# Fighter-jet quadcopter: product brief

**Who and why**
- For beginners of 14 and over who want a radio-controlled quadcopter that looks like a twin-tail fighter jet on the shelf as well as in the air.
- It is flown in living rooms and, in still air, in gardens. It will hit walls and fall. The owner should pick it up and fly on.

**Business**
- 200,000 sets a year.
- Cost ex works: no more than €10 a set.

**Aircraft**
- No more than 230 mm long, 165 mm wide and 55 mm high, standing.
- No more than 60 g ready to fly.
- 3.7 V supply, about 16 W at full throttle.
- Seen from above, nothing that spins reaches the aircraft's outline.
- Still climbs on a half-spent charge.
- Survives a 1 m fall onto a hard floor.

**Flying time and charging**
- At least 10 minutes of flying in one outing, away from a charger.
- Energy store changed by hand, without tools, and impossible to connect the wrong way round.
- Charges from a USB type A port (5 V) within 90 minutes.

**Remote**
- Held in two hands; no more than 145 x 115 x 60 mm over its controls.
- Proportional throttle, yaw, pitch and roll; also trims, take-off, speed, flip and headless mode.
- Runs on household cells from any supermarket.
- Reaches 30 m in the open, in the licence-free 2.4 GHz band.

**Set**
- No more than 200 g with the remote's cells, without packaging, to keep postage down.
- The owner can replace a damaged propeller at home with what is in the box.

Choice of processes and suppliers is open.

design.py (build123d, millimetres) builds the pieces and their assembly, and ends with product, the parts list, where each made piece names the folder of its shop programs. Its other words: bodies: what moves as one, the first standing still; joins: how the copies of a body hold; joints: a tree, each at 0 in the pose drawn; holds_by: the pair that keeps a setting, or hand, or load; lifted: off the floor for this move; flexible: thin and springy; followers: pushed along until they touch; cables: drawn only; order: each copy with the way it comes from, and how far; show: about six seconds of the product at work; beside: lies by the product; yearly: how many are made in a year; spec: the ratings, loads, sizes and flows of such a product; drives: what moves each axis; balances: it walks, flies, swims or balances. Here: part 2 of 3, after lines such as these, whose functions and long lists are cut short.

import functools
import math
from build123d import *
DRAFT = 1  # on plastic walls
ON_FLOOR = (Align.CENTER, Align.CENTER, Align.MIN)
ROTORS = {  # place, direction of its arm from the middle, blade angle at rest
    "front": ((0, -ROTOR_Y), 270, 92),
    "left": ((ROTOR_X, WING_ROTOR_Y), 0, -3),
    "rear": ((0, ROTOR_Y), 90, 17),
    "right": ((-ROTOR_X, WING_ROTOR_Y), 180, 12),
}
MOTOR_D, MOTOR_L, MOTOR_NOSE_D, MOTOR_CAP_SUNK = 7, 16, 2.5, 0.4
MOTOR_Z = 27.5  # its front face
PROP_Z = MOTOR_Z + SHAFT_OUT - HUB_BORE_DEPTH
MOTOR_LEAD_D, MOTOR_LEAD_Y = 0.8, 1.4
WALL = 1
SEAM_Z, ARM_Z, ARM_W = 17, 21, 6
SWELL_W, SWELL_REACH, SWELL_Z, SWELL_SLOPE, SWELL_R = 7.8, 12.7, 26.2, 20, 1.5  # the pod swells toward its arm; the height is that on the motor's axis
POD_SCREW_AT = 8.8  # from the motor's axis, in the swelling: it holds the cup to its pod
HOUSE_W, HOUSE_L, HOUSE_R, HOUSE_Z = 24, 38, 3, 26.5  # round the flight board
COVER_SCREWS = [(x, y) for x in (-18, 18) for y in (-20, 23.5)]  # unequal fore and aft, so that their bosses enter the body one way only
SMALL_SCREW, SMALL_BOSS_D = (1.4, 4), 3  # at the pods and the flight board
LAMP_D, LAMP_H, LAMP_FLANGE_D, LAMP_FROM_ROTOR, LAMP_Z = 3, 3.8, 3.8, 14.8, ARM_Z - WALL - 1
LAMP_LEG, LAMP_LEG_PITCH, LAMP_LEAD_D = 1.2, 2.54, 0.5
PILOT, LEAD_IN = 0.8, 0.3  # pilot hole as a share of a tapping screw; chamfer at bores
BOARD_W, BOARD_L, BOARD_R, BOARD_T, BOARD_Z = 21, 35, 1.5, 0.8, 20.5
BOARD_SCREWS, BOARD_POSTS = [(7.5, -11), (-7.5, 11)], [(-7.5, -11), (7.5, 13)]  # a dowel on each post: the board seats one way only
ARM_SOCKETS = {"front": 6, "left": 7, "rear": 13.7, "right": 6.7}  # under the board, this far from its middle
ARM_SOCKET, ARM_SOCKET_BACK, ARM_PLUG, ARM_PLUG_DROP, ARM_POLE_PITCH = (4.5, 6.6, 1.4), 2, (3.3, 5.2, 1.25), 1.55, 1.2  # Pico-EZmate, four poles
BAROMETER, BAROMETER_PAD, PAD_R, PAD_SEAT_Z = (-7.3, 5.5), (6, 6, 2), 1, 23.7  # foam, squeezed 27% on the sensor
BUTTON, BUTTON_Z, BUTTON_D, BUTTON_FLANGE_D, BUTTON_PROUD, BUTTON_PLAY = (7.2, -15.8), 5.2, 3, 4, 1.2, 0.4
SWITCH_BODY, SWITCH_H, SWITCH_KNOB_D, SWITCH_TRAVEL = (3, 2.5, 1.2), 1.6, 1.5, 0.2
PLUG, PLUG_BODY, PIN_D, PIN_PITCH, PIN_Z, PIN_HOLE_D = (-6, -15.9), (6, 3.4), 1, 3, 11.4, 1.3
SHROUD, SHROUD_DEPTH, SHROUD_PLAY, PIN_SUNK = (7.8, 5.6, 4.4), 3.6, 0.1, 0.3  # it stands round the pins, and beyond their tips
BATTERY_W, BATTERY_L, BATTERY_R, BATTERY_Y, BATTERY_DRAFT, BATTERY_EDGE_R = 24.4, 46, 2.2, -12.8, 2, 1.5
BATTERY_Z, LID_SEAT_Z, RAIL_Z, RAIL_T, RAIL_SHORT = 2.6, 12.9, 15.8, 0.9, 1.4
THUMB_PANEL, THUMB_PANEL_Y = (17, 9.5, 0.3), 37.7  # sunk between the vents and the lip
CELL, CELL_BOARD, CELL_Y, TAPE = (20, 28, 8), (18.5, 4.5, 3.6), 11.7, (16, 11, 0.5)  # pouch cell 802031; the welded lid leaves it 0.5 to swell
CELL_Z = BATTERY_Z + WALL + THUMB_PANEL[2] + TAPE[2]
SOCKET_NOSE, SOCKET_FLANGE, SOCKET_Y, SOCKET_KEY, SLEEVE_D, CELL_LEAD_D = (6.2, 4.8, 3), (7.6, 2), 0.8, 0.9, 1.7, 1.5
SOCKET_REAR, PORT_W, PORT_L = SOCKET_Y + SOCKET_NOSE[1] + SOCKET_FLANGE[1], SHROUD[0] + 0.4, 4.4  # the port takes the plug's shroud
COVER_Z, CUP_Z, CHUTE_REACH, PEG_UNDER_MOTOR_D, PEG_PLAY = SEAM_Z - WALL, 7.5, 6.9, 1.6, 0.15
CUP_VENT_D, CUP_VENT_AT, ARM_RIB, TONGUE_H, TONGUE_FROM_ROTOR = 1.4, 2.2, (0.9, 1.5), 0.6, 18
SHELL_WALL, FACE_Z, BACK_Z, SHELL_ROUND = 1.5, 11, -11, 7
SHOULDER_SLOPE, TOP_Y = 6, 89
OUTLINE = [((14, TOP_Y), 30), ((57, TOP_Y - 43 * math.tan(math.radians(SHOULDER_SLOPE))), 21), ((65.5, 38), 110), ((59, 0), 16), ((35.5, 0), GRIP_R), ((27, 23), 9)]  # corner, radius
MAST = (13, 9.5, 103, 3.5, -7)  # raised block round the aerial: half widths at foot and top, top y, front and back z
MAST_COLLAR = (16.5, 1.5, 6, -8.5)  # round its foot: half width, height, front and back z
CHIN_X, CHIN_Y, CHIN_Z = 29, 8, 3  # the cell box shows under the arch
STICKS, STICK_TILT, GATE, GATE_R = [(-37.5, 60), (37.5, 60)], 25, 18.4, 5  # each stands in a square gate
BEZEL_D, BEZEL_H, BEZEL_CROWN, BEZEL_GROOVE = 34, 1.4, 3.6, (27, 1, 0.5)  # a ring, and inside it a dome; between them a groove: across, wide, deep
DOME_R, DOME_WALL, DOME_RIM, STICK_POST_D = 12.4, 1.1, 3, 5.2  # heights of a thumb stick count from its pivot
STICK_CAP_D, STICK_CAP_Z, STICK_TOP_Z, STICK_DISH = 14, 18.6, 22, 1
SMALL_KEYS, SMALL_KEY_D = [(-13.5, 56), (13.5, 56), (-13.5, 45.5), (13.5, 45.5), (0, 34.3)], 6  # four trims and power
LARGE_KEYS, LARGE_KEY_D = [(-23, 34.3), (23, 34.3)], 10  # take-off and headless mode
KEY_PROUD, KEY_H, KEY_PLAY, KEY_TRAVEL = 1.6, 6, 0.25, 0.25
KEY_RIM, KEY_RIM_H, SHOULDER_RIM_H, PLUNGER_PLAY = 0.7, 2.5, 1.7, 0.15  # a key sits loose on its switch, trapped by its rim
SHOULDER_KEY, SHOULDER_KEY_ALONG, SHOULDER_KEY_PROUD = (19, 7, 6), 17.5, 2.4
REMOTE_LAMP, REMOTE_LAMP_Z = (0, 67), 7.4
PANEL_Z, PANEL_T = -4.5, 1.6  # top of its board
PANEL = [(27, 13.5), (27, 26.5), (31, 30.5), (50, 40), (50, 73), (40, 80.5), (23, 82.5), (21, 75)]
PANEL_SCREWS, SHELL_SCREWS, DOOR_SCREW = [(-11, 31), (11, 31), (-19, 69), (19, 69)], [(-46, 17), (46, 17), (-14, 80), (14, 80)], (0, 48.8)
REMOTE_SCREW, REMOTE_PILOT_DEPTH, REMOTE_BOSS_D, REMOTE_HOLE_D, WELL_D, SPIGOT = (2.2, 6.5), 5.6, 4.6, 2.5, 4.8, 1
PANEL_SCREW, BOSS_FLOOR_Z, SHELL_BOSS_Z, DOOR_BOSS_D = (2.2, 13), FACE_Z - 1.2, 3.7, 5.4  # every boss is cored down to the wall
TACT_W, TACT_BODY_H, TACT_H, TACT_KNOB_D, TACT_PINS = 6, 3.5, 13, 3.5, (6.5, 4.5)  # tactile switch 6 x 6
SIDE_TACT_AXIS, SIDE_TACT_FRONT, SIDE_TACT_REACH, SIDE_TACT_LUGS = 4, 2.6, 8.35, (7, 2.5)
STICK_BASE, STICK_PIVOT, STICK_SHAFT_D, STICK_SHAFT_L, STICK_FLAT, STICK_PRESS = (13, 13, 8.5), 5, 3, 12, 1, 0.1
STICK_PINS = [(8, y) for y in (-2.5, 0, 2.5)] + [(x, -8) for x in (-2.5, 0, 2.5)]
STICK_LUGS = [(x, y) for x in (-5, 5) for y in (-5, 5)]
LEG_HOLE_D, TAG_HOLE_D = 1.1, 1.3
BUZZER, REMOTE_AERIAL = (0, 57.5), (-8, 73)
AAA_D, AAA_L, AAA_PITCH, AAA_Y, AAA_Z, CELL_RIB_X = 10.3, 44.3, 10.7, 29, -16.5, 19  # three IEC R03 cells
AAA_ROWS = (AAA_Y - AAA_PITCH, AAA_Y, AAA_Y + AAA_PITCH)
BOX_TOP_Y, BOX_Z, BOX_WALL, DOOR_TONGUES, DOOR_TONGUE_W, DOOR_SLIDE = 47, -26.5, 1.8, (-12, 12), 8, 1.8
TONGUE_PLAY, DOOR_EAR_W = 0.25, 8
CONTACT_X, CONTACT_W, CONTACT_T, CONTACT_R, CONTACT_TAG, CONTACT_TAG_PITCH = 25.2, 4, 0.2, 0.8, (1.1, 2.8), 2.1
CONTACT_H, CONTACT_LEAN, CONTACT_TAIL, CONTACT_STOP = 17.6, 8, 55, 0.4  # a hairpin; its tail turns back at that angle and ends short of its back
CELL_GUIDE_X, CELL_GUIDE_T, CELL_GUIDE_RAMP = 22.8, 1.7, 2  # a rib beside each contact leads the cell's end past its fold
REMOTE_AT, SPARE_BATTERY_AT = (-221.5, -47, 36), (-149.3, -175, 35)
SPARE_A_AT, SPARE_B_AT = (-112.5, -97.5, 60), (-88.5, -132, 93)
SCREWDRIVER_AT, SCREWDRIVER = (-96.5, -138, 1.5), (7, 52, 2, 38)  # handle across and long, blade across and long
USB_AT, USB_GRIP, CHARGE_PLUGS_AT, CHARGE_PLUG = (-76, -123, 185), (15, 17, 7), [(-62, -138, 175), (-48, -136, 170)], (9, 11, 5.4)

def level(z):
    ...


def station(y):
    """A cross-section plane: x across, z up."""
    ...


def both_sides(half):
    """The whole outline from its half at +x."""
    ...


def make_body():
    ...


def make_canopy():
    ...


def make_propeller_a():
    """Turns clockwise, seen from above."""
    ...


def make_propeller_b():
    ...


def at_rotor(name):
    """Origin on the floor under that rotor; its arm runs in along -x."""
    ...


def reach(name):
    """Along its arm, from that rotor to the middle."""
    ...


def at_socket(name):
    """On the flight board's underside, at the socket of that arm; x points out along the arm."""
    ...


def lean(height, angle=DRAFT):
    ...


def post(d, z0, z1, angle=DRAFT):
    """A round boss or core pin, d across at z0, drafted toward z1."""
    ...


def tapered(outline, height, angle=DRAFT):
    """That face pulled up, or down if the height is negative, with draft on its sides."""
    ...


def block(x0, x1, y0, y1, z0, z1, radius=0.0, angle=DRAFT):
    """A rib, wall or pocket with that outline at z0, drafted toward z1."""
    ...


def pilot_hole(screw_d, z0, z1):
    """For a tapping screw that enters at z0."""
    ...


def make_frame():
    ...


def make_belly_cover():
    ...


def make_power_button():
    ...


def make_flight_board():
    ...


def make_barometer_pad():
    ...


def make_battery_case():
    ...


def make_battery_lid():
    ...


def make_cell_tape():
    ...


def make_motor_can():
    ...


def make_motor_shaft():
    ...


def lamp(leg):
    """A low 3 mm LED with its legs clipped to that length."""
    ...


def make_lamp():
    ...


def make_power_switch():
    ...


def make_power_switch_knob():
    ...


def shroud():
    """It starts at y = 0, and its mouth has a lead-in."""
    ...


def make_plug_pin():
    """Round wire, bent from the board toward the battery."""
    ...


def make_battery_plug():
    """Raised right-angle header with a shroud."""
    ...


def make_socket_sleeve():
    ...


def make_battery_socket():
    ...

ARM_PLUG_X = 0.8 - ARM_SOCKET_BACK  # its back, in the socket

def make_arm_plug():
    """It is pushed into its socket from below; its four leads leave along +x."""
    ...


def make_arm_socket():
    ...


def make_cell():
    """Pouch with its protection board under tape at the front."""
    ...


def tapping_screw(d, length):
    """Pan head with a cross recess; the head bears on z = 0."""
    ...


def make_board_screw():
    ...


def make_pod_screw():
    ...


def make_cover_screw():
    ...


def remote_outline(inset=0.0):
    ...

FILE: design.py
def shell_hull(way, inset=0.0):
    """The front (way 1) or back (way -1) half of the remote as a solid, smaller by inset."""
    foot, top, top_y, front_z, back_z = MAST
    with BuildPart(mode=Mode.PRIVATE) as pillow:
        add(tapered(remote_outline(inset), (FACE_Z if way > 0 else BACK_Z) - way * inset))
        fillet(pillow.faces().sort_by(Axis.Z)[-1 if way > 0 else 0].edges(), SHELL_ROUND - inset)
    with BuildPart(mode=Mode.PRIVATE) as mast:
        with BuildSketch(mode=Mode.PRIVATE) as trapezoid:
            Polygon(*both_sides([(foot + 2.5 - inset, TOP_Y - 10), (top - inset, top_y - inset)]), align=None)
            fillet(trapezoid.vertices().group_by(Axis.Y)[-1], 4 - inset)
        add(tapered(trapezoid.face(), (front_z if way > 0 else back_z) - way * inset))
        fillet(mast.faces().sort_by(Axis.Z)[-1 if way > 0 else 0].edges().filter_by(lambda edge: edge.center().Y > TOP_Y - 9), 2 - inset)
    with BuildPart(mode=Mode.PRIVATE) as collar:
        half, high, *faces = MAST_COLLAR
        add(block(inset - half, half - inset, TOP_Y - 12, TOP_Y + high - inset, 0, faces[way < 0] - way * inset, 2.5 - inset))
        fillet(collar.faces().sort_by(Axis.Z)[-1 if way > 0 else 0].edges(), 2 - inset)
    chin = block(inset - CHIN_X, CHIN_X - inset, CHIN_Y + inset, BOX_TOP_Y - inset, 0, (CHIN_Z if way > 0 else BACK_Z) - way * inset, 3 - inset)
    return pillow.part.fuse(mast.part, collar.part, chin).clean()


def at_shoulder(side):
    """On the top edge, at the board's top: y points out along the shoulder key."""
    return Pos(side * OUTLINE[0][0][0], TOP_Y, PANEL_Z) * Rot(0, 0, -side * SHOULDER_SLOPE) * Pos(side * SHOULDER_KEY_ALONG, 0)


def at_side_switch(side):
    return at_shoulder(side) * Pos(0, SHOULDER_KEY_PROUD - 1.2 - SIDE_TACT_REACH)


def shoulder_notches():
    with BuildPart(mode=Mode.PRIVATE) as notch:
        with BuildSketch(station(0)):
            with Locations((0, SIDE_TACT_AXIS)):
                RectangleRounded(SHOULDER_KEY[0] + 2 * KEY_PLAY, SHOULDER_KEY[1] + 2 * KEY_PLAY, 2)
        extrude(amount=3, both=True)
    return [at_shoulder(side) * notch.part for side in (-1, 1)]


def bezel(inset=0.0):
    """The raised ring and the dome round a stick; with inset, the room under them."""
    across, wide, deep = BEZEL_GROOVE
    r, crest, crown = across / 2, FACE_Z + BEZEL_H, FACE_Z + BEZEL_CROWN
    with BuildPart(mode=Mode.PRIVATE) as ring:
        with BuildSketch(Plane.XZ):
            with BuildLine():
                if inset:
                    foot = Polyline((0, crown - inset), (0, FACE_Z - 3), (BEZEL_D / 2 - inset, FACE_Z - 3), (BEZEL_D / 2 - inset, FACE_Z - inset - 0.1), (r, crest - deep - inset))
                else:
                    foot = Polyline((0, crown), (0, FACE_Z - 0.6), (BEZEL_D / 2 + 0.6, FACE_Z - 0.6), (r + wide + 0.6, crest), (r + wide, crest), (r + wide - deep, crest - deep), (r, crest - deep))
                TangentArc(foot @ 0, foot @ 1, tangent=(1, 0))
            make_face()
        revolve(axis=Axis.Z)
    return ring.part


@functools.cache
def make_remote_front():
    with BuildPart() as shell:
        add(shell_hull(1))
        with Locations(*STICKS):
            add(bezel())
        add(shell_hull(1, SHELL_WALL), mode=Mode.SUBTRACT)
        with Locations(*STICKS):
            add(bezel(SHELL_WALL), mode=Mode.SUBTRACT)
        with BuildSketch(level(FACE_Z)), Locations(*STICKS):
            RectangleRounded(GATE, GATE, GATE_R)
        extrude(amount=BEZEL_CROWN + 1, mode=Mode.SUBTRACT)
        with Locations(*SHELL_SCREWS):
            add(post(REMOTE_BOSS_D, FACE_Z - SHELL_WALL + 0.3, SHELL_BOSS_Z, 0.7))
            add(pilot_hole(REMOTE_SCREW[0], SHELL_BOSS_Z, BOSS_FLOOR_Z), mode=Mode.SUBTRACT)
        with Locations(*PANEL_SCREWS):  # their cores step down: first room for the shank, then the pilot
            step = PANEL_Z - PANEL_T + PANEL_SCREW[1] - 2 * PANEL_SCREW[0] - LEAD_IN
            add(post(REMOTE_BOSS_D, FACE_Z - SHELL_WALL + 0.3, PANEL_Z, DRAFT / 2))
            add(post(REMOTE_HOLE_D, PANEL_Z, step, DRAFT / 2), mode=Mode.SUBTRACT)
            add(pilot_hole(PANEL_SCREW[0], step, BOSS_FLOOR_Z), mode=Mode.SUBTRACT)
        with BuildSketch(level(FACE_Z)):
            for places, d in ((SMALL_KEYS, SMALL_KEY_D), (LARGE_KEYS, LARGE_KEY_D), ([REMOTE_LAMP], LAMP_D)):
                with Locations(*places):
                    Circle(d / 2 + KEY_PLAY)
        extrude(amount=-SHELL_WALL - 0.2, mode=Mode.SUBTRACT)
        add(shoulder_notches(), mode=Mode.SUBTRACT)
    return shell.part


def cell_box(inset=0.0):
    x, y0, y1 = CHIN_X - lean(-BACK_Z), CHIN_Y + lean(-BACK_Z), BOX_TOP_Y
    return block(inset - x, x - inset, y0 + inset, y1 - inset, BACK_Z, BOX_Z, 3 - inset - lean(-BACK_Z), -0.7 if inset else DRAFT)


BOX_FOOT_Y = CHIN_Y + lean(-BOX_Z)  # the lower wall's outside at the rim
DOOR_Y = BOX_FOOT_Y + SHELL_WALL + 0.1
CONTACTS = [(side, y) for y in AAA_ROWS for side in (-1, 1)]


def tongue_room(x, more=0.0):
    """Under a ledge of the cell box, and on through its floor; larger by more."""
    half = DOOR_TONGUE_W / 2 + 0.6
    return block(x - half, x + half, DOOR_Y - 0.6 - more, DOOR_Y + DOOR_SLIDE + 0.4, BACK_Z + SHELL_WALL + more, BOX_Z - TONGUE_PLAY - more)


def door_boss_room(more=0.0):
    """Cored from inside the shell, up to the floor of the screw's hole; larger by more."""
    return Pos(*DOOR_SCREW) * post(DOOR_BOSS_D - 2.2 + 2 * more, BACK_Z + SHELL_WALL + more, BOX_Z + REMOTE_PILOT_DEPTH + 1.2 - more)


@functools.cache
def make_remote_back():
    door_z, end_x, pad_x = BOX_Z - SHELL_WALL, CHIN_X - 1, CONTACT_X + CONTACT_T / 2 + 0.05
    with BuildPart() as holder:  # a pad behind the contact's crest takes its force off the solder; a rib guides the cell
        add(block(pad_x, end_x, -0.7, 0.7, BACK_Z, AAA_Z - 1.5, angle=0))
        inner = -CONTACT_W / 2 - 0.6
        add(block(CELL_GUIDE_X, end_x, inner - CELL_GUIDE_T, inner, BACK_Z, BOX_Z, angle=DRAFT / 2))
        split(bisect_by=Plane((CELL_GUIDE_X + CELL_GUIDE_RAMP, 0, BOX_Z), z_dir=(1, 0, 1)))
    with BuildPart() as shell:
        add(shell_hull(-1))
        add(cell_box())
        add(Pos(*DOOR_SCREW) * post(DOOR_BOSS_D, BACK_Z, BOX_Z))
        add(shell_hull(-1, SHELL_WALL), mode=Mode.SUBTRACT)
        add(cell_box(BOX_WALL), mode=Mode.SUBTRACT)
        add(Pos(*DOOR_SCREW) * pilot_hole(REMOTE_SCREW[0], BOX_Z, BOX_Z + REMOTE_PILOT_DEPTH), mode=Mode.SUBTRACT)
        add(door_boss_room(), mode=Mode.SUBTRACT)
        # the lower wall stands on to the door's face, with a ledge over each of the door's tongues
        add(block(3.2 - CHIN_X, CHIN_X - 3.2, BOX_FOOT_Y, DOOR_Y - 0.3, BOX_Z, door_z, angle=0))
        for x in DOOR_TONGUES:
            add(block(x - DOOR_TONGUE_W / 2, x + DOOR_TONGUE_W / 2, DOOR_Y - 0.5, DOOR_Y + DOOR_SLIDE - 0.2, BOX_Z - TONGUE_PLAY, door_z, angle=0))
            add(tongue_room(x), mode=Mode.SUBTRACT)
        with Locations(*[(x, y - AAA_PITCH / 2) for x in (-CELL_RIB_X, 0, CELL_RIB_X) for y in AAA_ROWS]):  # ribs under each cell
            add(block(-1.6, 1.6, -1.4, 1.4, BACK_Z, BACK_Z - 2.8, angle=14))
        with Locations(*[(0, y) for y in AAA_ROWS]):
            add([holder.part, holder.part.mirror(Plane.YZ)])
        with BuildSketch(level(BACK_Z)):  # windows for the contacts, and sound holes
            with Locations(*[(side * (pad_x - 2.6), y) for side, y in CONTACTS]):
                Rectangle(5.2, CONTACT_W + 1)
            with Locations(BUZZER), GridLocations(3, 0, 3, 1):
                Circle(0.7)
        extrude(amount=SHELL_WALL, mode=Mode.SUBTRACT)
        with Locations(*SHELL_SCREWS):  # wells for the screws, each with a seat for the front shell's boss
            add(post(WELL_D + 2 * SHELL_WALL, BACK_Z + 0.7, SHELL_BOSS_Z + SPIGOT))
            add(post(WELL_D + 0.3, BACK_Z, SHELL_BOSS_Z - SHELL_WALL), mode=Mode.SUBTRACT)
            add(post(REMOTE_BOSS_D + 0.3, SHELL_BOSS_Z + SPIGOT, SHELL_BOSS_Z, 5), mode=Mode.SUBTRACT)
            add(post(REMOTE_HOLE_D + 0.05, SHELL_BOSS_Z, 0, DRAFT / 2), mode=Mode.SUBTRACT)
        add(shoulder_notches(), mode=Mode.SUBTRACT)
    return shell.part


def make_cell_door():
    with BuildPart() as door:
        with BuildSketch(level(BOX_Z)):
            with Locations((0, (DOOR_Y + BOX_TOP_Y - 0.3) / 2)):
                RectangleRounded(2 * CHIN_X - 1, BOX_TOP_Y - 0.3 - DOOR_Y, 2.5)
            with Locations(DOOR_SCREW):
                SlotCenterPoint((0, -3), (0, 0), DOOR_EAR_W)
                Circle(REMOTE_HOLE_D / 2, mode=Mode.SUBTRACT)
            with Locations(*[(x, DOOR_Y) for x in DOOR_TONGUES]):
                Rectangle(DOOR_TONGUE_W + 0.5, 2 * DOOR_SLIDE, mode=Mode.SUBTRACT)
        extrude(amount=-SHELL_WALL)
        for x in DOOR_TONGUES:
            add(block(x - DOOR_TONGUE_W / 2 + 0.3, x + DOOR_TONGUE_W / 2 - 0.3, DOOR_Y + 0.2, DOOR_Y + DOOR_SLIDE + 2, BOX_Z, BOX_Z + 1.2))
            add(block(x - 0.55, x + 0.55, AAA_ROWS[0] - 2.5, AAA_ROWS[-1] + 2.5, BOX_Z, AAA_Z - AAA_D / 2 - 0.2))  # holds the cells down
    return door.part


def make_thumb_stick():
    """Dome, neck and dished cap; the origin is the stick's pivot. The dome is larger than its hole, so it can't come off."""
    bore, inner, r, neck = (STICK_SHAFT_D - STICK_PRESS) / 2, DOME_R - DOME_WALL, STICK_CAP_D / 2, STICK_POST_D / 2
    with BuildPart() as stick:
        Sphere(DOME_R)
        Sphere(inner, mode=Mode.SUBTRACT)
        split(bisect_by=level(DOME_RIM))
        with BuildSketch(Plane.XZ):
            with BuildLine():
                middle = STICK_TOP_Z - STICK_DISH
                Polyline((1, middle), (0, middle), (0, inner), (neck, inner), (neck, STICK_CAP_Z - 1), (neck + 0.6, STICK_CAP_Z - 0.4), (r, STICK_CAP_Z), (r - 0.1, middle))
                RadiusArc((r - 0.1, middle), (r - 1.6, STICK_TOP_Z), -1.2)
                TangentArc((1, middle), (r - 1.6, STICK_TOP_Z), tangent=(1, 0))
            make_face()
        revolve(axis=Axis.Z)
        add(post(STICK_POST_D + 0.1, inner + 0.1, STICK_SHAFT_L - 5))
        with BuildSketch(level(STICK_SHAFT_L)):  # D-shaped socket for the lever
            Circle(bore)
            split(bisect_by=Plane.YZ.offset(STICK_FLAT - STICK_PRESS / 2), keep=Keep.BOTTOM)
        extrude(amount=-5, mode=Mode.SUBTRACT)
        add(post(STICK_SHAFT_D + LEAD_IN, STICK_SHAFT_L - 5, STICK_SHAFT_L - 4.3, 45), mode=Mode.SUBTRACT)
        add(post(1.8, STICK_SHAFT_L, STICK_CAP_Z - 1.5), mode=Mode.SUBTRACT)
    return stick.part


def key_cap(d):
    """Sits on a tactile switch's plunger; its skirt ends at z = 0."""
    roof = PANEL_Z + TACT_H - (FACE_Z + KEY_PROUD - KEY_H)
    with BuildPart() as key:
        add(post(d, 0, KEY_H))
        fillet(key.edges().sort_by(Axis.Z)[-1], 0.8)
        add(post(d + 2 * KEY_RIM, 0, KEY_RIM_H))
        if d > 8:
            add(post(d - 2, 0, KEY_H - 1.4), mode=Mode.SUBTRACT)
            add(post(TACT_KNOB_D + 2.5, KEY_H - 1.4, 0))
        add(post(TACT_KNOB_D - 1.4, 0, KEY_H - 1.4), mode=Mode.SUBTRACT)
        Cylinder(TACT_KNOB_D / 2 + PLUNGER_PLAY, roof, align=ON_FLOOR, mode=Mode.SUBTRACT)
        Cone(TACT_KNOB_D / 2 + PLUNGER_PLAY + LEAD_IN, TACT_KNOB_D / 2, LEAD_IN + PLUNGER_PLAY, align=ON_FLOOR, mode=Mode.SUBTRACT)
    return key.part


def make_small_key():
    return key_cap(SMALL_KEY_D)


def make_large_key():
    return key_cap(LARGE_KEY_D)


def make_shoulder_key():
    wide, high, deep = SHOULDER_KEY
    with BuildPart() as key:
        add(block(-wide / 2, wide / 2, -high / 2, high / 2, 0, deep, 2))
        fillet(key.faces().sort_by(Axis.Z)[-1].edges(), 1)
        add(block(-wide / 2 - KEY_RIM, wide / 2 + KEY_RIM, -2, 2, 0, SHOULDER_RIM_H, 0.5))
        for side in (-1, 1):
            add(block(side * (TACT_KNOB_D / 2 + 1.4), side * (wide / 2 - 1.2), 1.2 - high / 2, high / 2 - 1.2, 0, deep - 1.2, 0.8), mode=Mode.SUBTRACT)
        add(post(TACT_KNOB_D + 2 * PLUNGER_PLAY + 0.1, 0, deep - 1.2), mode=Mode.SUBTRACT)
        Cone(TACT_KNOB_D / 2 + PLUNGER_PLAY + LEAD_IN, TACT_KNOB_D / 2, LEAD_IN + PLUNGER_PLAY, align=ON_FLOOR, mode=Mode.SUBTRACT)
    return key.part


def panel_holes():
    """Every hole that a piece passes through: x, y and diameter."""
    holes = [(x, y, REMOTE_HOLE_D) for x, y in PANEL_SCREWS]
    holes += [(x + u * TACT_PINS[0] / 2, y + v * TACT_PINS[1] / 2, LEG_HOLE_D) for x, y in SMALL_KEYS + LARGE_KEYS for u in (-1, 1) for v in (-1, 1)]
    holes += [(x + u, y + v, LEG_HOLE_D) for x, y in STICKS for u, v in STICK_PINS + STICK_LUGS]
    holes += [(side * CONTACT_X, y + v * CONTACT_TAG_PITCH / 2, TAG_HOLE_D) for side, y in CONTACTS for v in (-1, 1)]
    holes += [(REMOTE_LAMP[0] + u * LAMP_LEG_PITCH / 2, REMOTE_LAMP[1], 0.9) for u in (-1, 1)]
    for side in (-1, 1):
        for u in (-1, 1):
            for x, y, d in ((u * TACT_PINS[1] / 2, 0, 1), (u * SIDE_TACT_LUGS[0] / 2, -SIDE_TACT_LUGS[1], 1.3)):
                at = (at_side_switch(side) * Pos(x, y)).position
                holes.append((at.X, at.Y, d))
    return holes


def make_remote_board():
    with BuildPart() as board:
        with BuildSketch() as outline:
            Polygon(*both_sides(PANEL), align=None)
            fillet(outline.vertices(), BOARD_R)
            for x, y, d in panel_holes():
                with Locations((x, y)):
                    Circle(d / 2, mode=Mode.SUBTRACT)
        extrude(amount=PANEL_T)
    return board.part


def contact_line():
    """Corners of the contact's middle line as (x, z): its back stands on the board at z = 0, and its leaf comes down again on the +x side, to a crest on the cell."""
    slope, back, middle_r = math.radians(CONTACT_LEAN), math.radians(CONTACT_TAIL), CONTACT_R + CONTACT_T / 2
    to_corner, skew = middle_r / math.cos((slope + back) / 2), (back - slope) / 2
    out = CONTACT_X - AAA_L / 2 - CONTACT_T / 2 - middle_r + to_corner * math.cos(skew)
    crest = PANEL_Z - PANEL_T - AAA_Z - to_corner * math.sin(skew)
    fold, tip = out - (CONTACT_H - crest) * math.tan(slope), CONTACT_T + CONTACT_STOP - 0.05
    return [(0, -CONTACT_TAG[1]), (0, CONTACT_H), (fold, CONTACT_H), (out, crest), (tip, crest - (out - tip) / math.tan(back))]


def make_cell_contact():
    with BuildPart() as contact:
        with BuildSketch(Plane.XZ):
            with BuildLine():
                FilletPolyline(*contact_line(), radius=CONTACT_R + CONTACT_T / 2)
            trace(line_width=CONTACT_T)
        extrude(amount=CONTACT_W / 2, both=True)
        with BuildSketch(Plane.YZ):  # two solder tags
            with Locations((0, -CONTACT_TAG[1] / 2)):
                Rectangle(CONTACT_W, CONTACT_TAG[1])
                with GridLocations(CONTACT_TAG_PITCH, 0, 2, 1):
                    Rectangle(*CONTACT_TAG, mode=Mode.SUBTRACT)
        extrude(amount=1, both=True, mode=Mode.SUBTRACT)
    return contact.part


# Bought parts of the remote, and the accessories


def make_key_switch():
    with BuildPart() as switch:
        Box(TACT_W, TACT_W, TACT_BODY_H, align=ON_FLOOR)
        with Locations((0, 0, -3.2)), GridLocations(*TACT_PINS, 2, 2):
            Box(0.6, 0.7, 4.4, align=ON_FLOOR)
        with Locations((0, 0, TACT_BODY_H - 1 - KEY_TRAVEL)):
            Cylinder(TACT_KNOB_D / 2 + 0.05, 2, align=ON_FLOOR, mode=Mode.SUBTRACT)
    return switch.part


def make_key_plunger():
    with BuildPart() as plunger:
        with Locations((0, 0, TACT_BODY_H - 1)):
            Cylinder(TACT_KNOB_D / 2, TACT_H - TACT_BODY_H + 1, align=ON_FLOOR)
    return plunger.part


def make_side_switch():
    with BuildPart() as switch:
        with Locations((0, SIDE_TACT_FRONT - TACT_BODY_H / 2, 0)):
            Box(7.5, TACT_BODY_H, SIDE_TACT_AXIS + TACT_W / 2, align=ON_FLOOR)
        with Locations((0, -SIDE_TACT_LUGS[1] / 2 - 0.4, 0)), GridLocations(SIDE_TACT_LUGS[0], 0, 2, 1):
            Box(0.4, SIDE_TACT_LUGS[1] + 0.8, 5, align=ON_FLOOR)
        with Locations(*[(u * w / 2, y, -3.2) for u in (-1, 1) for w, y in ((TACT_PINS[1], 0), (SIDE_TACT_LUGS[0], -SIDE_TACT_LUGS[1]))]):
            Box(0.4, 0.7, 3.2, align=ON_FLOOR)
        with Locations(Location((0, SIDE_TACT_FRONT - 1 - KEY_TRAVEL, SIDE_TACT_AXIS), (-90, 0, 0))):
            Cylinder(TACT_KNOB_D / 2 + 0.05, 2, align=ON_FLOOR, mode=Mode.SUBTRACT)
    return switch.part


def make_side_plunger():
    with BuildPart() as plunger:
        with Locations(Location((0, SIDE_TACT_FRONT - 1, SIDE_TACT_AXIS), (-90, 0, 0))):
            Cylinder(TACT_KNOB_D / 2, SIDE_TACT_REACH - SIDE_TACT_FRONT + 1, align=ON_FLOOR)
    return plunger.part


def make_stick_base():
    """Gimbal frame with its two potentiometers and centring spring inside."""
    with BuildPart() as base:
        Box(*STICK_BASE, align=ON_FLOOR)
        with Locations((STICK_PINS[0][0] - 0.1, 0, 0)):
            Box(2.8, 8.5, 8, align=ON_FLOOR)
        with Locations((0, STICK_PINS[-1][1] + 0.1, 0)):
            Box(8.5, 2.8, 8, align=ON_FLOOR)
        with Locations(*[(x, y, -3) for x, y in STICK_PINS + STICK_LUGS]):
            Box(0.6, 0.6, 3, align=ON_FLOOR)
        with Locations((0, 0, STICK_PIVOT)):
            Sphere(4.05, mode=Mode.SUBTRACT)
        with Locations((0, 0, STICK_PIVOT + 2)):
            Cone(2.9, 3.9, 2, align=ON_FLOOR, mode=Mode.SUBTRACT)
    return base.part


def make_stick_yoke():
    """Tilts about x in the frame, and carries the lever."""
    with BuildPart() as yoke:
        Sphere(4)
        Cylinder(2.55, STICK_SHAFT_D + 0.5, rotation=(90, 0, 0), mode=Mode.SUBTRACT)
        Box(9, STICK_SHAFT_D + 0.5, 5, align=ON_FLOOR, mode=Mode.SUBTRACT)
    return yoke.part


def make_stick_lever():
    with BuildPart() as lever:
        Cylinder(2.5, STICK_SHAFT_D + 0.4, rotation=(90, 0, 0))
        Cylinder(STICK_SHAFT_D / 2, STICK_SHAFT_L, align=ON_FLOOR)
        with Locations((STICK_FLAT + 1, 0, STICK_SHAFT_L - 5.5)):
            Box(2, 4, 6, align=ON_FLOOR, mode=Mode.SUBTRACT)
    return lever.part


def make_remote_lamp():
    return lamp(REMOTE_LAMP_Z - PANEL_Z + PANEL_T + 1)


def make_aaa_cell():
    with BuildPart() as cell:
        Cylinder(AAA_D / 2, AAA_L - 1.2, align=ON_FLOOR)
        chamfer(cell.edges().filter_by(GeomType.CIRCLE), 0.4)
        Cylinder(1.85, AAA_L, align=ON_FLOOR)
    return cell.part


def make_remote_screw():
    return tapping_screw(*REMOTE_SCREW)


def make_panel_screw():
    return tapping_screw(*PANEL_SCREW)


def make_screwdriver_handle():
    across, long, blade_d, _ = SCREWDRIVER
    with BuildPart() as handle:
        with BuildSketch(station(0)):
            RegularPolygon(across / 2, 8, major_radius=False, rotation=22.5)
        extrude(amount=-long)
        chamfer(handle.edges().filter_by(Axis.Y, reverse=True), 0.8)
        with BuildSketch(station(0)):
            Circle(blade_d / 2)
        extrude(amount=-12, mode=Mode.SUBTRACT)
    return handle.part


def make_screwdriver_blade():
    _, _, d, long = SCREWDRIVER
    with BuildPart() as blade:
        with BuildSketch():
            Polygon((0, 12), (0, -long), (0.2, -long), (d / 2, 2 - long), (d / 2, 12), align=None)
        revolve(axis=Axis.Y)
        with Locations(*[(u * 0.8, -long, v * 0.8) for u in (-1, 1) for v in (-1, 1)]):
            Box(1.2, 8, 1.2, mode=Mode.SUBTRACT)
    return blade.part


def make_usb_shell():
    """USB type A, 12 x 4.5."""
    with BuildPart() as shell:
        with BuildSketch(station(0)):
            RectangleRounded(12, 4.5, 0.5)
        extrude(amount=-12)
        with Locations((0, 8, 0.95)):
            Box(11.4, 9, 1.9, mode=Mode.SUBTRACT)
        with Locations((0, 5.8, 2)), GridLocations(5.6, 0, 2, 1):
            Box(2.3, 2.3, 1, mode=Mode.SUBTRACT)
    return shell.part


def make_usb_grip():
    with BuildPart() as grip:
        Box(*USB_GRIP, align=(Align.CENTER, Align.MAX, Align.CENTER))
        fillet(grip.edges().filter_by(Axis.Y), 2)
    return grip.part


def make_charge_plug():
    with BuildPart() as plug:
        Box(*CHARGE_PLUG, align=(Align.CENTER, Align.MAX, Align.CENTER))
        fillet(plug.edges().filter_by(Axis.Y), 1)
        add(shroud())
        with BuildSketch(station(0)), GridLocations(PIN_PITCH, 0, 2, 1):
            Circle(PIN_D / 2)
        extrude(amount=PIN_SUNK - SHROUD[1])
    return plug.part


# Placing

REMOTE_FOOT = (BOX_FOOT_Y, BOX_Z - SHELL_WALL)
GRIP_HEEL = (SHELL_ROUND + lean(-BACK_Z - SHELL_ROUND), BACK_Z + SHELL_ROUND)  # centre of the round on which the grips stand


def remote_place():
    """It stands on its grips and on the edge of its cell box, which sets how far it leans back."""
    dy, dz = REMOTE_FOOT[0] - GRIP_HEEL[0], GRIP_HEEL[1] - REMOTE_FOOT[1]
    tilt = math.atan2(dy, dz) + math.asin(SHELL_ROUND / math.hypot(dy, dz))
    lift = -REMOTE_FOOT[0] * math.cos(tilt) - REMOTE_FOOT[1] * math.sin(tilt)
    return lying(REMOTE_AT, lift) * Rot(90 - math.degrees(tilt), 0, 0)


def lying(at, z=0.0):
    return Pos(at[0], at[1], z) * Rot(0, 0, at[2])


def point(place, x=0.0, y=0.0, z=0.0):
    return [round(v, 3) for v in (place * Pos(x, y, z)).position]


def way(place, x, y, z):
    return [round(v, 5) for v in (place * Pos(x, y, z)).position - place.position]


HERE, FLIPPED = Location(), Rot(180, 0, 0)
REMOTE = remote_place()
CLOCKWISE, ANTICLOCKWISE = ("front", "rear"), ("left", "right")
PACKS = [Pos(0, BATTERY_Y), lying(SPARE_BATTERY_AT, RAIL_Z) * Rot(0, 180, 0)]  # one in the bay, one lying on its rails
POLES = (PLUG[0] - PIN_PITCH / 2, PLUG[0] + PIN_PITCH / 2)  # plus and minus
KEYS = SMALL_KEYS + LARGE_KEYS
KEY_NAMES = ["trim left", "trim forward", "trim back", "trim right", "remote power", "take-off", "headless mode"]
SHOULDER_NAMES, STICK_NAMES = ["speed", "flip"], [("throttle stick", "yaw stick"), ("pitch stick", "roll stick")]
PIVOT_Z = PANEL_Z + STICK_PIVOT
TOOL, USB = lying(SCREWDRIVER_AT, SCREWDRIVER[0] / 2), lying(USB_AT, USB_GRIP[2] / 2)
CHARGERS = [lying(at, CHARGE_PLUG[2] / 2) for at in CHARGE_PLUGS_AT]

if __name__ == "__main__":
    can, shaft, led, prop_a, prop_b = make_motor_can(), make_motor_shaft(), make_lamp(), make_propeller_a(), make_propeller_b()
    board_screw, pod_screw, cover_screw, panel_screw, remote_screw = make_board_screw(), make_pod_screw(), make_cover_screw(), make_panel_screw(), make_remote_screw()
    arm_socket, arm_plug = make_arm_socket(), make_arm_plug()
    case, lid, tape, cell, socket = make_battery_case(), make_battery_lid(), make_cell_tape(), make_cell(), make_battery_socket()
    switch, plunger, small_key, large_key = make_key_switch(), make_key_plunger(), make_small_key(), make_large_key()
    side_switch, side_plunger, shoulder_key = make_side_switch(), make_side_plunger(), make_shoulder_key()
    stick_base, stick_yoke, stick_lever, thumb_stick = make_stick_base(), make_stick_yoke(), make_stick_lever(), make_thumb_stick()
    pin, sleeve, contact, aaa, charge_plug = make_plug_pin(), make_socket_sleeve(), make_cell_contact(), make_aaa_cell(), make_charge_plug()
    spin = {name: Pos(*place) * Rot(0, 0, angle) for name, (place, _, angle) in ROTORS.items()}
    assembly = Compound(children=[
        HERE * make_frame(),  # Frame-1
        HERE * make_body(),  # Body-1
        HERE * make_canopy(),  # Canopy-1
        HERE * make_belly_cover(),  # Belly cover-1
        *[at_rotor(name) * Pos(0, 0, MOTOR_Z) * can for name in CLOCKWISE],  # Motor A
        *[spin[name] * Pos(0, 0, MOTOR_Z) * shaft for name in CLOCKWISE],  # Motor A shaft
        *[at_rotor(name) * Pos(0, 0, MOTOR_Z) * can for name in ANTICLOCKWISE],  # Motor B
        *[spin[name] * Pos(0, 0, MOTOR_Z) * shaft for name in ANTICLOCKWISE],  # Motor B shaft
        *[spin[name] * Pos(0, 0, PROP_Z) * prop_a for name in CLOCKWISE],  # Propeller A
        *[spin[name] * Pos(0, 0, PROP_Z) * prop_b for name in ANTICLOCKWISE],  # Propeller B
        *[at_rotor(name) * Pos(-LAMP_FROM_ROTOR, 0, LAMP_Z) * led for name in CLOCKWISE],  # Blue lamp
        *[at_rotor(name) * Pos(-LAMP_FROM_ROTOR, 0, LAMP_Z) * led for name in ANTICLOCKWISE],  # Red lamp
        Pos(0, 0, BOARD_Z) * make_flight_board(),  # Flight board-1
        Pos(*BAROMETER, PAD_SEAT_Z - BAROMETER_PAD[2]) * make_barometer_pad(),  # Barometer pad-1
        Pos(*PLUG) * make_battery_plug(),  # Battery plug-1
        *[Pos(x, PLUG[1]) * pin for x in POLES],  # Plug pin
        *[at_socket(name) * arm_socket for name in ROTORS],  # Arm socket
        *[at_socket(name) * arm_plug for name in ROTORS],  # Arm plug
        Pos(*BUTTON, BOARD_Z) * FLIPPED * make_power_switch(),  # Power switch-1
        Pos(*BUTTON, BOARD_Z) * FLIPPED * make_power_switch_knob(),  # Power switch knob-1
        Pos(*BUTTON) * make_power_button(),  # Power button-1
        *[Pos(x, y, BOARD_Z) * FLIPPED * board_screw for x, y in BOARD_SCREWS],  # Board screw
        *[Pos(x, y, COVER_Z) * FLIPPED * cover_screw for x, y in COVER_SCREWS],  # Cover screw
        *[at_rotor(name) * Pos(-POD_SCREW_AT, 0, COVER_Z) * FLIPPED * pod_screw for name in ROTORS],  # Pod screw
        *[pack * case for pack in PACKS],  # Battery case
        *[pack * lid for pack in PACKS],  # Battery lid
        *[pack * Pos(0, THUMB_PANEL_Y, CELL_Z - TAPE[2]) * tape for pack in PACKS],  # Cell tape
        *[pack * Pos(0, CELL_Y, CELL_Z) * cell for pack in PACKS],  # Cell
        *[pack * Pos(PLUG[0], 0, PIN_Z) * socket for pack in PACKS],  # Battery socket
        *[pack * Pos(x, 0, PIN_Z) * sleeve for pack in PACKS for x in POLES],  # Socket sleeve
        REMOTE * make_remote_front(),  # Remote front-1
        REMOTE * make_remote_back(),  # Remote back-1
        REMOTE * make_cell_door(),  # Cell door-1
        REMOTE * Pos(0, 0, PANEL_Z - PANEL_T) * make_remote_board(),  # Remote board-1
        REMOTE * Pos(*REMOTE_LAMP, REMOTE_LAMP_Z) * make_remote_lamp(),  # Remote lamp-1
        *[REMOTE * Pos(x, y, PANEL_Z) * stick_base for x, y in STICKS],  # Stick unit
        *[REMOTE * Pos(x, y, PIVOT_Z) * stick_yoke for x, y in STICKS],  # Stick yoke
        *[REMOTE * Pos(x, y, PIVOT_Z) * stick_lever for x, y in STICKS],  # Stick lever
        *[REMOTE * Pos(x, y, PIVOT_Z) * thumb_stick for x, y in STICKS],  # Thumb stick
        *[REMOTE * Pos(x, y, PANEL_Z) * switch for x, y in KEYS],  # Key switch
        *[REMOTE * Pos(x, y, PANEL_Z) * plunger for x, y in KEYS],  # Key plunger
        *[REMOTE * Pos(x, y, FACE_Z + KEY_PROUD - KEY_H) * small_key for x, y in SMALL_KEYS],  # Small key
        *[REMOTE * Pos(x, y, FACE_Z + KEY_PROUD - KEY_H) * large_key for x, y in LARGE_KEYS],  # Large key
        *[REMOTE * at_side_switch(side) * side_switch for side in (-1, 1)],  # Side switch
        *[REMOTE * at_side_switch(side) * side_plunger for side in (-1, 1)],  # Side plunger
        *[REMOTE * at_shoulder(side) * Pos(0, SHOULDER_KEY_PROUD - SHOULDER_KEY[2], SIDE_TACT_AXIS) * Rot(-90, 0, 0) * shoulder_key for side in (-1, 1)],  # Shoulder key
        *[REMOTE * Pos(side * CONTACT_X, y, PANEL_Z - PANEL_T) * Rot(0, 0, 90 + 90 * side) * FLIPPED * contact for side, y in CONTACTS],  # Cell contact
        *[REMOTE * Pos(0, y, AAA_Z) * Rot(0, 90 * (-1) ** k, 0) * Pos(0, 0, -AAA_L / 2) * aaa for k, y in enumerate(AAA_ROWS)],  # AAA cell
        *[REMOTE * Pos(x, y, PANEL_Z - PANEL_T) * FLIPPED * panel_screw for x, y in PANEL_SCREWS],  # Panel screw
        *[REMOTE * Pos(x, y, SHELL_BOSS_Z - SHELL_WALL) * FLIPPED * remote_screw for x, y in SHELL_SCREWS],  # Remote screw
        REMOTE * Pos(*DOOR_SCREW, BOX_Z - SHELL_WALL) * FLIPPED * remote_screw,  # Remote screw
        lying(SPARE_A_AT) * prop_a,  # Propeller A-3
        lying(SPARE_B_AT) * prop_b,  # Propeller B-3
        TOOL * make_screwdriver_handle(),  # Screwdriver handle-1
        TOOL * make_screwdriver_blade(),  # Screwdriver blade-1
        USB * make_usb_grip(),  # USB charger-1
        USB * make_usb_shell(),  # USB plug-1
        *[charger * charge_plug for charger in CHARGERS],  # Charging plug
    ])


def copies(name, first, last=None):
    return [f"{name}-{n}" for n in range(first, (last or first) + 1)]


def put(names, place, direction, travel):
    return {"put": names, "from": way(place, *direction), "travel": travel}


def cable(d, finish, place, course):
    """course: points with their headings, in the coordinates of place."""
    return {"d": d, "finish": finish, "through": [["frame", point(place, *at), way(place, *heading)] for at, heading in course]}

def arm_cables(name, motor_colours):
    """Motor and lamp leads, past the pod's screw and along the arm to their plug."""
    plug, plug_z = ARM_SOCKETS[name] - reach(name) + ARM_PLUG_X + ARM_PLUG[0], BOARD_Z - ARM_PLUG_DROP + MOTOR_LEAD_D / 2 + 0.1
    wall = (HOUSE_L if name in CLOCKWISE else HOUSE_W) / 2 - WALL - reach(name)
    bend, inward, motor_end, run_z = 3 * MOTOR_LEAD_D, (-1, 0, 0), MOTOR_Z - MOTOR_L, SEAM_Z + 1.3
    leads = []
    for side, colour, lamp_colour in zip((-1, 1), motor_colours, ("black", "yellow")):
        y, low, wide = side * MOTOR_LEAD_Y, CUP_Z + WALL + MOTOR_LEAD_D / 2 + 0.1, side * (SMALL_BOSS_D + MOTOR_LEAD_D + 0.3) / 2
        leads.append(cable(MOTOR_LEAD_D, colour + " plastic", at_rotor(name), [
            ((0, y, motor_end + MOTOR_CAP_SUNK), DOWN), ((-bend, y, low), inward), ((-2 * bend, y, low + bend), UP), ((-2 * bend, y, run_z - bend), UP),
            ((-3 * bend, 0.9 * wide, run_z), (-1, side * 0.2, 0)), ((-POD_SCREW_AT, wide, run_z), inward), ((1 - SWELL_REACH, y, run_z), inward), ((-TONGUE_FROM_ROTOR, y, run_z), inward),
            ((wall, side * (MOTOR_LEAD_Y + 0.15), plug_z - 0.1), inward), ((plug, side * 1.5 * ARM_POLE_PITCH, plug_z), inward)]))
        leg, leg_z, y = -LAMP_FROM_ROTOR + side * LAMP_LEG_PITCH / 2, LAMP_Z - LAMP_LEG + 0.3, side * ARM_POLE_PITCH / 2
        leads.append(cable(LAMP_LEAD_D, lamp_colour + " plastic", at_rotor(name), [
            ((leg, side * 0.5, leg_z), inward), ((-TONGUE_FROM_ROTOR - 1, y, leg_z), inward), ((wall, y, plug_z - 0.1), inward), ((plug, y, plug_z), inward)]))
    return leads


def pack_cables(pack):
    """From the socket's sleeves round a quarter turn to the cell's protection board."""
    board_top, bend = CELL_Z + (CELL[2] + CELL_BOARD[2]) / 2, 3.2 * CELL_LEAD_D
    return [cable(CELL_LEAD_D, colour + " plastic", pack, [
        ((x, SOCKET_REAR, PIN_Z), (0, 1, 0)), ((x, y - bend, PIN_Z), (0, 1, 0)), ((x + bend, y, PIN_Z), (1, 0, 0)), ((x + 11, y, board_top + CELL_LEAD_D / 2), (1, 0, 0))])
        for x, y, colour in zip(POLES, (CELL_Y + 3.4, CELL_Y + 1.2), ("red", "black"))]


def pack_steps(n):
    """Cell and socket come wired together, and are laid into the open case as one; the lid touches neither."""
    pack = PACKS[n - 1]
    return {"group": f"battery {n}", "steps": [
        {"put": [f"Battery case-{n}"]},
        put([f"Cell tape-{n}"], pack, UP, 15),
        put([f"Cell-{n}", f"Battery socket-{n}", *copies("Socket sleeve", 2 * n - 1, 2 * n)], pack, UP, 15),
        put([f"Battery lid-{n}"], pack, UP, 10),
    ]}


def moulded(folder, finish="black plastic", material="ABS"):
    return {"folder": folder, "material": material, "finish": finish}


def bought(name, material, finish, grams):
    return {"bought": name, "material": material, "finish": finish, "grams": grams}


UP, DOWN = (0, 0, 1), (0, 0, -1)
MOTOR = "coreless motor 7 x 16, shaft 1, 3.7 V 1.1 A, 46000 rpm, "
TACT, SIDE_TACT = "tactile switch 6 x 6 x 13, through-hole, 1.6 N", "tactile switch 6 x 6, right angle, 8.35 long, 1.6 N"
POWER_SWITCH, STICK = "tactile switch 3 x 2.5 x 1.6, surface mount, 1.5 N", "thumb joystick 13 x 13, two 10k potentiometers, spring centred"
BULLETS = "keyed, two 1 mm bullet contacts at 3, 9 A, 15 A peak"
HEADER, HEADER_SOCKET = "shrouded right-angle battery plug, " + BULLETS, "battery socket, " + BULLETS
CROSS_DRIVER, USB_LEAD = "screwdriver PH00, 90 long", "USB charging lead, 5 V 0.7 A in, two outputs of 4.2 V 0.35 A, each with a two-pole plug"
DRIVEN = [(name, "A" if name in CLOCKWISE else "B", (CLOCKWISE + ANTICLOCKWISE).index(name) % 2 + 1) for name in ROTORS]
KEY_CAPS = copies("Small key", 1, len(SMALL_KEYS)) + copies("Large key", 1, len(LARGE_KEYS))
# At 3.7 V a motor turns its propeller 36000 rpm with 1.1 A and 0.8 mN m, and lifts about 20 g. A half-spent pack sags by 0.12 ohm:
# then 32000 rpm and 65 g in all, less 8% over the arms; at 52 g the aircraft hovers at 30000 rpm on 3.1 A
ROTOR_SPEED = 36000 * 6  # degrees a second

product = {
    "name": "Fighter-jet toy quadcopter with remote",
    "yearly": 200000,
    "pieces": {
        "Body": moulded("body", "#26282b plastic", "foam"),
        "Canopy": moulded("canopy", "silver paint"),
        "Frame": moulded("frame"),
        "Belly cover": moulded("belly_cover"),
        "Power button": moulded("power_button"),
        "Propeller A": moulded("propeller_a", material="PP"),
        "Propeller B": moulded("propeller_b", material="PP"),
        "Flight board": {"folder": "flight_board", "material": "FR4", "finish": "green"},
        "Barometer pad": {"folder": "barometer_pad", "material": "foam", "finish": "black foam"},
        "Battery case": moulded("battery_case"),
        "Battery lid": moulded("battery_lid"),
        "Cell tape": {"folder": "cell_tape", "material": "foam", "finish": "black foam"},
        "Remote front": moulded("remote_front"),
        "Remote back": moulded("remote_back"),
        "Cell door": moulded("cell_door"),
        "Thumb stick": moulded("thumb_stick", material="PP"),
        "Small key": moulded("small_key"),
        "Large key": moulded("large_key"),
        "Shoulder key": moulded("shoulder_key"),
        "Remote board": {"folder": "remote_board", "material": "FR4", "finish": "green"},
        "Cell contact": {"folder": "cell_contact", "material": "spring steel", "finish": "nickel", "flexible": True},
        "Motor A": bought(MOTOR + "clockwise", "steel, nickel plated", "nickel", 2.7),
        "Motor A shaft": bought(MOTOR + "clockwise", "stainless steel", "steel", 0.15),
        "Motor B": bought(MOTOR + "anticlockwise", "steel, nickel plated", "nickel", 2.7),
        "Motor B shaft": bought(MOTOR + "anticlockwise", "stainless steel", "steel", 0.15),
        "Blue lamp": bought("LED 3 mm low dome, blue, 20 mA", "epoxy", "clear", 0.08),
        "Red lamp": bought("LED 3 mm low dome, red, 20 mA", "epoxy", "clear", 0.08),
        "Battery plug": bought(HEADER, "pa6", "black plastic", 0.35),
        "Plug pin": bought(HEADER, "brass", "tin", 0.11),
        "Battery socket": bought(HEADER_SOCKET, "pa6", "white plastic", 0.12),
        "Socket sleeve": bought(HEADER_SOCKET, "phosphor bronze", "tin", 0.08),
        "Arm socket": bought("wire-to-board socket, 4 poles at 1.2, keyed, surface mount, 3 A", "lcp, tinned contacts", "black plastic", 0.05),
        "Arm plug": bought("wire-to-board plug, 4 poles at 1.2, keyed, crimped on the leads, 3 A", "pa6, tinned contacts", "white plastic", 0.03),
        "Cell": bought("lithium polymer pouch cell 802031, 3.7 V, 330 mAh, 30 C, 60 C peak, with protection board and thermistor", "foil pouch, lithium polymer", "silver foil", 9.7),
        "Power switch": bought(POWER_SWITCH, "pa6", "black plastic", 0.02),
        "Power switch knob": bought(POWER_SWITCH, "pa6", "black plastic", 0.002),
        "Board screw": {"bought": "TAPPING 1.4x4"},
        "Pod screw": {"bought": "TAPPING 1.4x4"},
        "Panel screw": {"bought": "TAPPING 2.2x13"},
        "Cover screw": {"bought": "TAPPING 1.7x5"},
        "Remote screw": {"bought": "TAPPING 2.2x6.5"},
        "Remote lamp": bought("LED 3 mm low dome, red, 5 mA", "epoxy", "clear", 0.12),
        "Stick unit": bought(STICK, "steel, pa6", "steel", 3.5),
        "Stick yoke": bought(STICK, "pom", "black plastic", 0.25),
        "Stick lever": bought(STICK, "pom", "black plastic", 0.2),
        "Key switch": bought(TACT, "pa6", "black plastic", 0.28),
        "Key plunger": bought(TACT, "pom", "black plastic", 0.14),
        "Side switch": bought(SIDE_TACT, "pa6", "black plastic", 0.45),
        "Side plunger": bought(SIDE_TACT, "pom", "black plastic", 0.09),
        "AAA cell": {"bought": "CELL AAA", "grams": 11.5},
        "Screwdriver handle": bought(CROSS_DRIVER, "pp", "black plastic", 1.9),
        "Screwdriver blade": bought(CROSS_DRIVER, "steel", "steel", 1.2),
        "USB charger": bought(USB_LEAD, "pvc", "white plastic", 3),
        "USB plug": bought(USB_LEAD, "steel, nickel plated", "nickel", 1.3),
        "Charging plug": bought("shrouded two-pole charging plug at 3, keyed, moulded on the USB lead", "pvc", "white plastic", 0.6),
    },
    "bodies": {
        "frame": ["Frame-1"],
        **{f"{name} rotor": [f"Motor {hand} shaft-{n}", f"Propeller {hand}-{n}"] for name, hand, n in DRIVEN},
        "power button": ["Power button-1"],
        "power switch": ["Power switch knob-1"],
        **{name: [f"Stick yoke-{n}"] for n, (name, _) in enumerate(STICK_NAMES, 1)},
        **{name: [f"Stick lever-{n}", f"Thumb stick-{n}"] for n, (_, name) in enumerate(STICK_NAMES, 1)},
        # each key sits loose on its plunger and is trapped by its rim; the two move as one
        **{f"{name} key": [f"Key plunger-{n}", cap] for n, (name, cap) in enumerate(zip(KEY_NAMES, KEY_CAPS), 1)},
        **{f"{name} key": [f"Side plunger-{n}", f"Shoulder key-{n}"] for n, name in enumerate(SHOULDER_NAMES, 1)},
    },
    "joins": [
        ["Body-1", "Frame-1", "glue"],  # contact adhesive on primed foam, as for the canopy
        ["Canopy-1", "Body-1", "glue"],
        ["Barometer pad-1", "Frame-1", "glue"],
        *[[f"Motor {hand}-{n}", "Frame-1", "press"] for _, hand, n in DRIVEN],
        *[[f"Propeller {hand}-{n}", f"Motor {hand} shaft-{n}", "press"] for _, hand, n in DRIVEN],
        *[[name, "Frame-1", "glue"] for name in copies("Blue lamp", 1, 2) + copies("Red lamp", 1, 2)],
        *[[name, "Flight board-1", "solder"] for name in copies("Plug pin", 1, 2) + copies("Arm socket", 1, 4)],
        *[[f"Arm plug-{n}", f"Arm socket-{n}", "press"] for n in range(1, len(ROTORS) + 1)],
        ["Power switch-1", "Flight board-1", "solder"],
        ["Battery case-1", "Belly cover-1", "snap"],  # it slides onto four ledges until both latches catch; squeezed, it comes out for charging
        # the lid is welded by ultrasound; the thumb stick is a push fit on a flat, and the shell keeps it on
        *[[f"{a}-{n}", f"{b}-{n}", how] for n in (1, 2) for a, b, how in (
            ("Battery lid", "Battery case", "weld"), ("Cell tape", "Battery case", "glue"), ("Cell", "Cell tape", "glue"),
            ("Thumb stick", "Stick lever", "press"))],
        *[[name, "Remote board-1", "solder"] for name in ["Remote lamp-1", *copies("Stick unit", 1, 2), *copies("Key switch", 1, 7), *copies("Side switch", 1, 2), *copies("Cell contact", 1, 6)]],
    ],
    "joints": [
        *[{"name": f"{name} rotor", "type": "hinge", "on": "frame", "moves": f"{name} rotor", "at": [*ROTORS[name][0], MOTOR_Z], "axis": DOWN if hand == "A" else UP}
          for name, hand, _ in DRIVEN],
        {"name": "power button", "type": "slide", "on": "frame", "moves": "power button", "at": [*BUTTON, SEAM_Z], "axis": UP, "range": [0, BUTTON_PLAY + SWITCH_TRAVEL], "holds_by": "hand", "lifted": True},
        {"name": "power switch", "type": "slide", "on": "frame", "moves": "power switch", "at": [*BUTTON, BOARD_Z - SWITCH_H], "axis": UP, "range": [0, SWITCH_TRAVEL]},
        # a spring in the unit centres each stick, and its square gate keeps each tilt within STICK_TILT
        *[{"name": name, "type": "hinge", "on": on, "moves": name, "at": point(REMOTE, x, y, PIVOT_Z), "axis": way(REMOTE, *axis), "range": [-STICK_TILT, STICK_TILT], "holds_by": "hand"}
          for (outer, inner), (x, y) in zip(STICK_NAMES, STICKS) for name, on, axis in ((outer, "frame", (-1, 0, 0)), (inner, outer, (0, 1, 0)))],
        *[{"name": f"{name} key", "type": "slide", "on": "frame", "moves": f"{name} key", "at": point(REMOTE, x, y, PANEL_Z + TACT_BODY_H), "axis": way(REMOTE, *DOWN),
           "range": [0, KEY_TRAVEL], "holds_by": "hand"} for name, (x, y) in zip(KEY_NAMES, KEYS)],
        *[{"name": f"{name} key", "type": "slide", "on": "frame", "moves": f"{name} key", "at": point(REMOTE * at_side_switch(side), 0, SIDE_TACT_FRONT, SIDE_TACT_AXIS),
           "axis": way(REMOTE * at_side_switch(side), 0, -1, 0), "range": [0, KEY_TRAVEL], "holds_by": "hand"} for name, side in zip(SHOULDER_NAMES, (-1, 1))],
    ],
    "followers": [{"joint": "power switch", "between": ["Power switch knob-1", "Power button-1"], "toward": -1}],
    "drives": [{"joint": f"{name} rotor", "by": [f"Motor {hand}-{n}", f"Motor {hand} shaft-{n}"], "rated": 0.0008, "peak": 0.002, "speed": ROTOR_SPEED, "brake": False} for name, hand, n in DRIVEN],
    "balances": True,
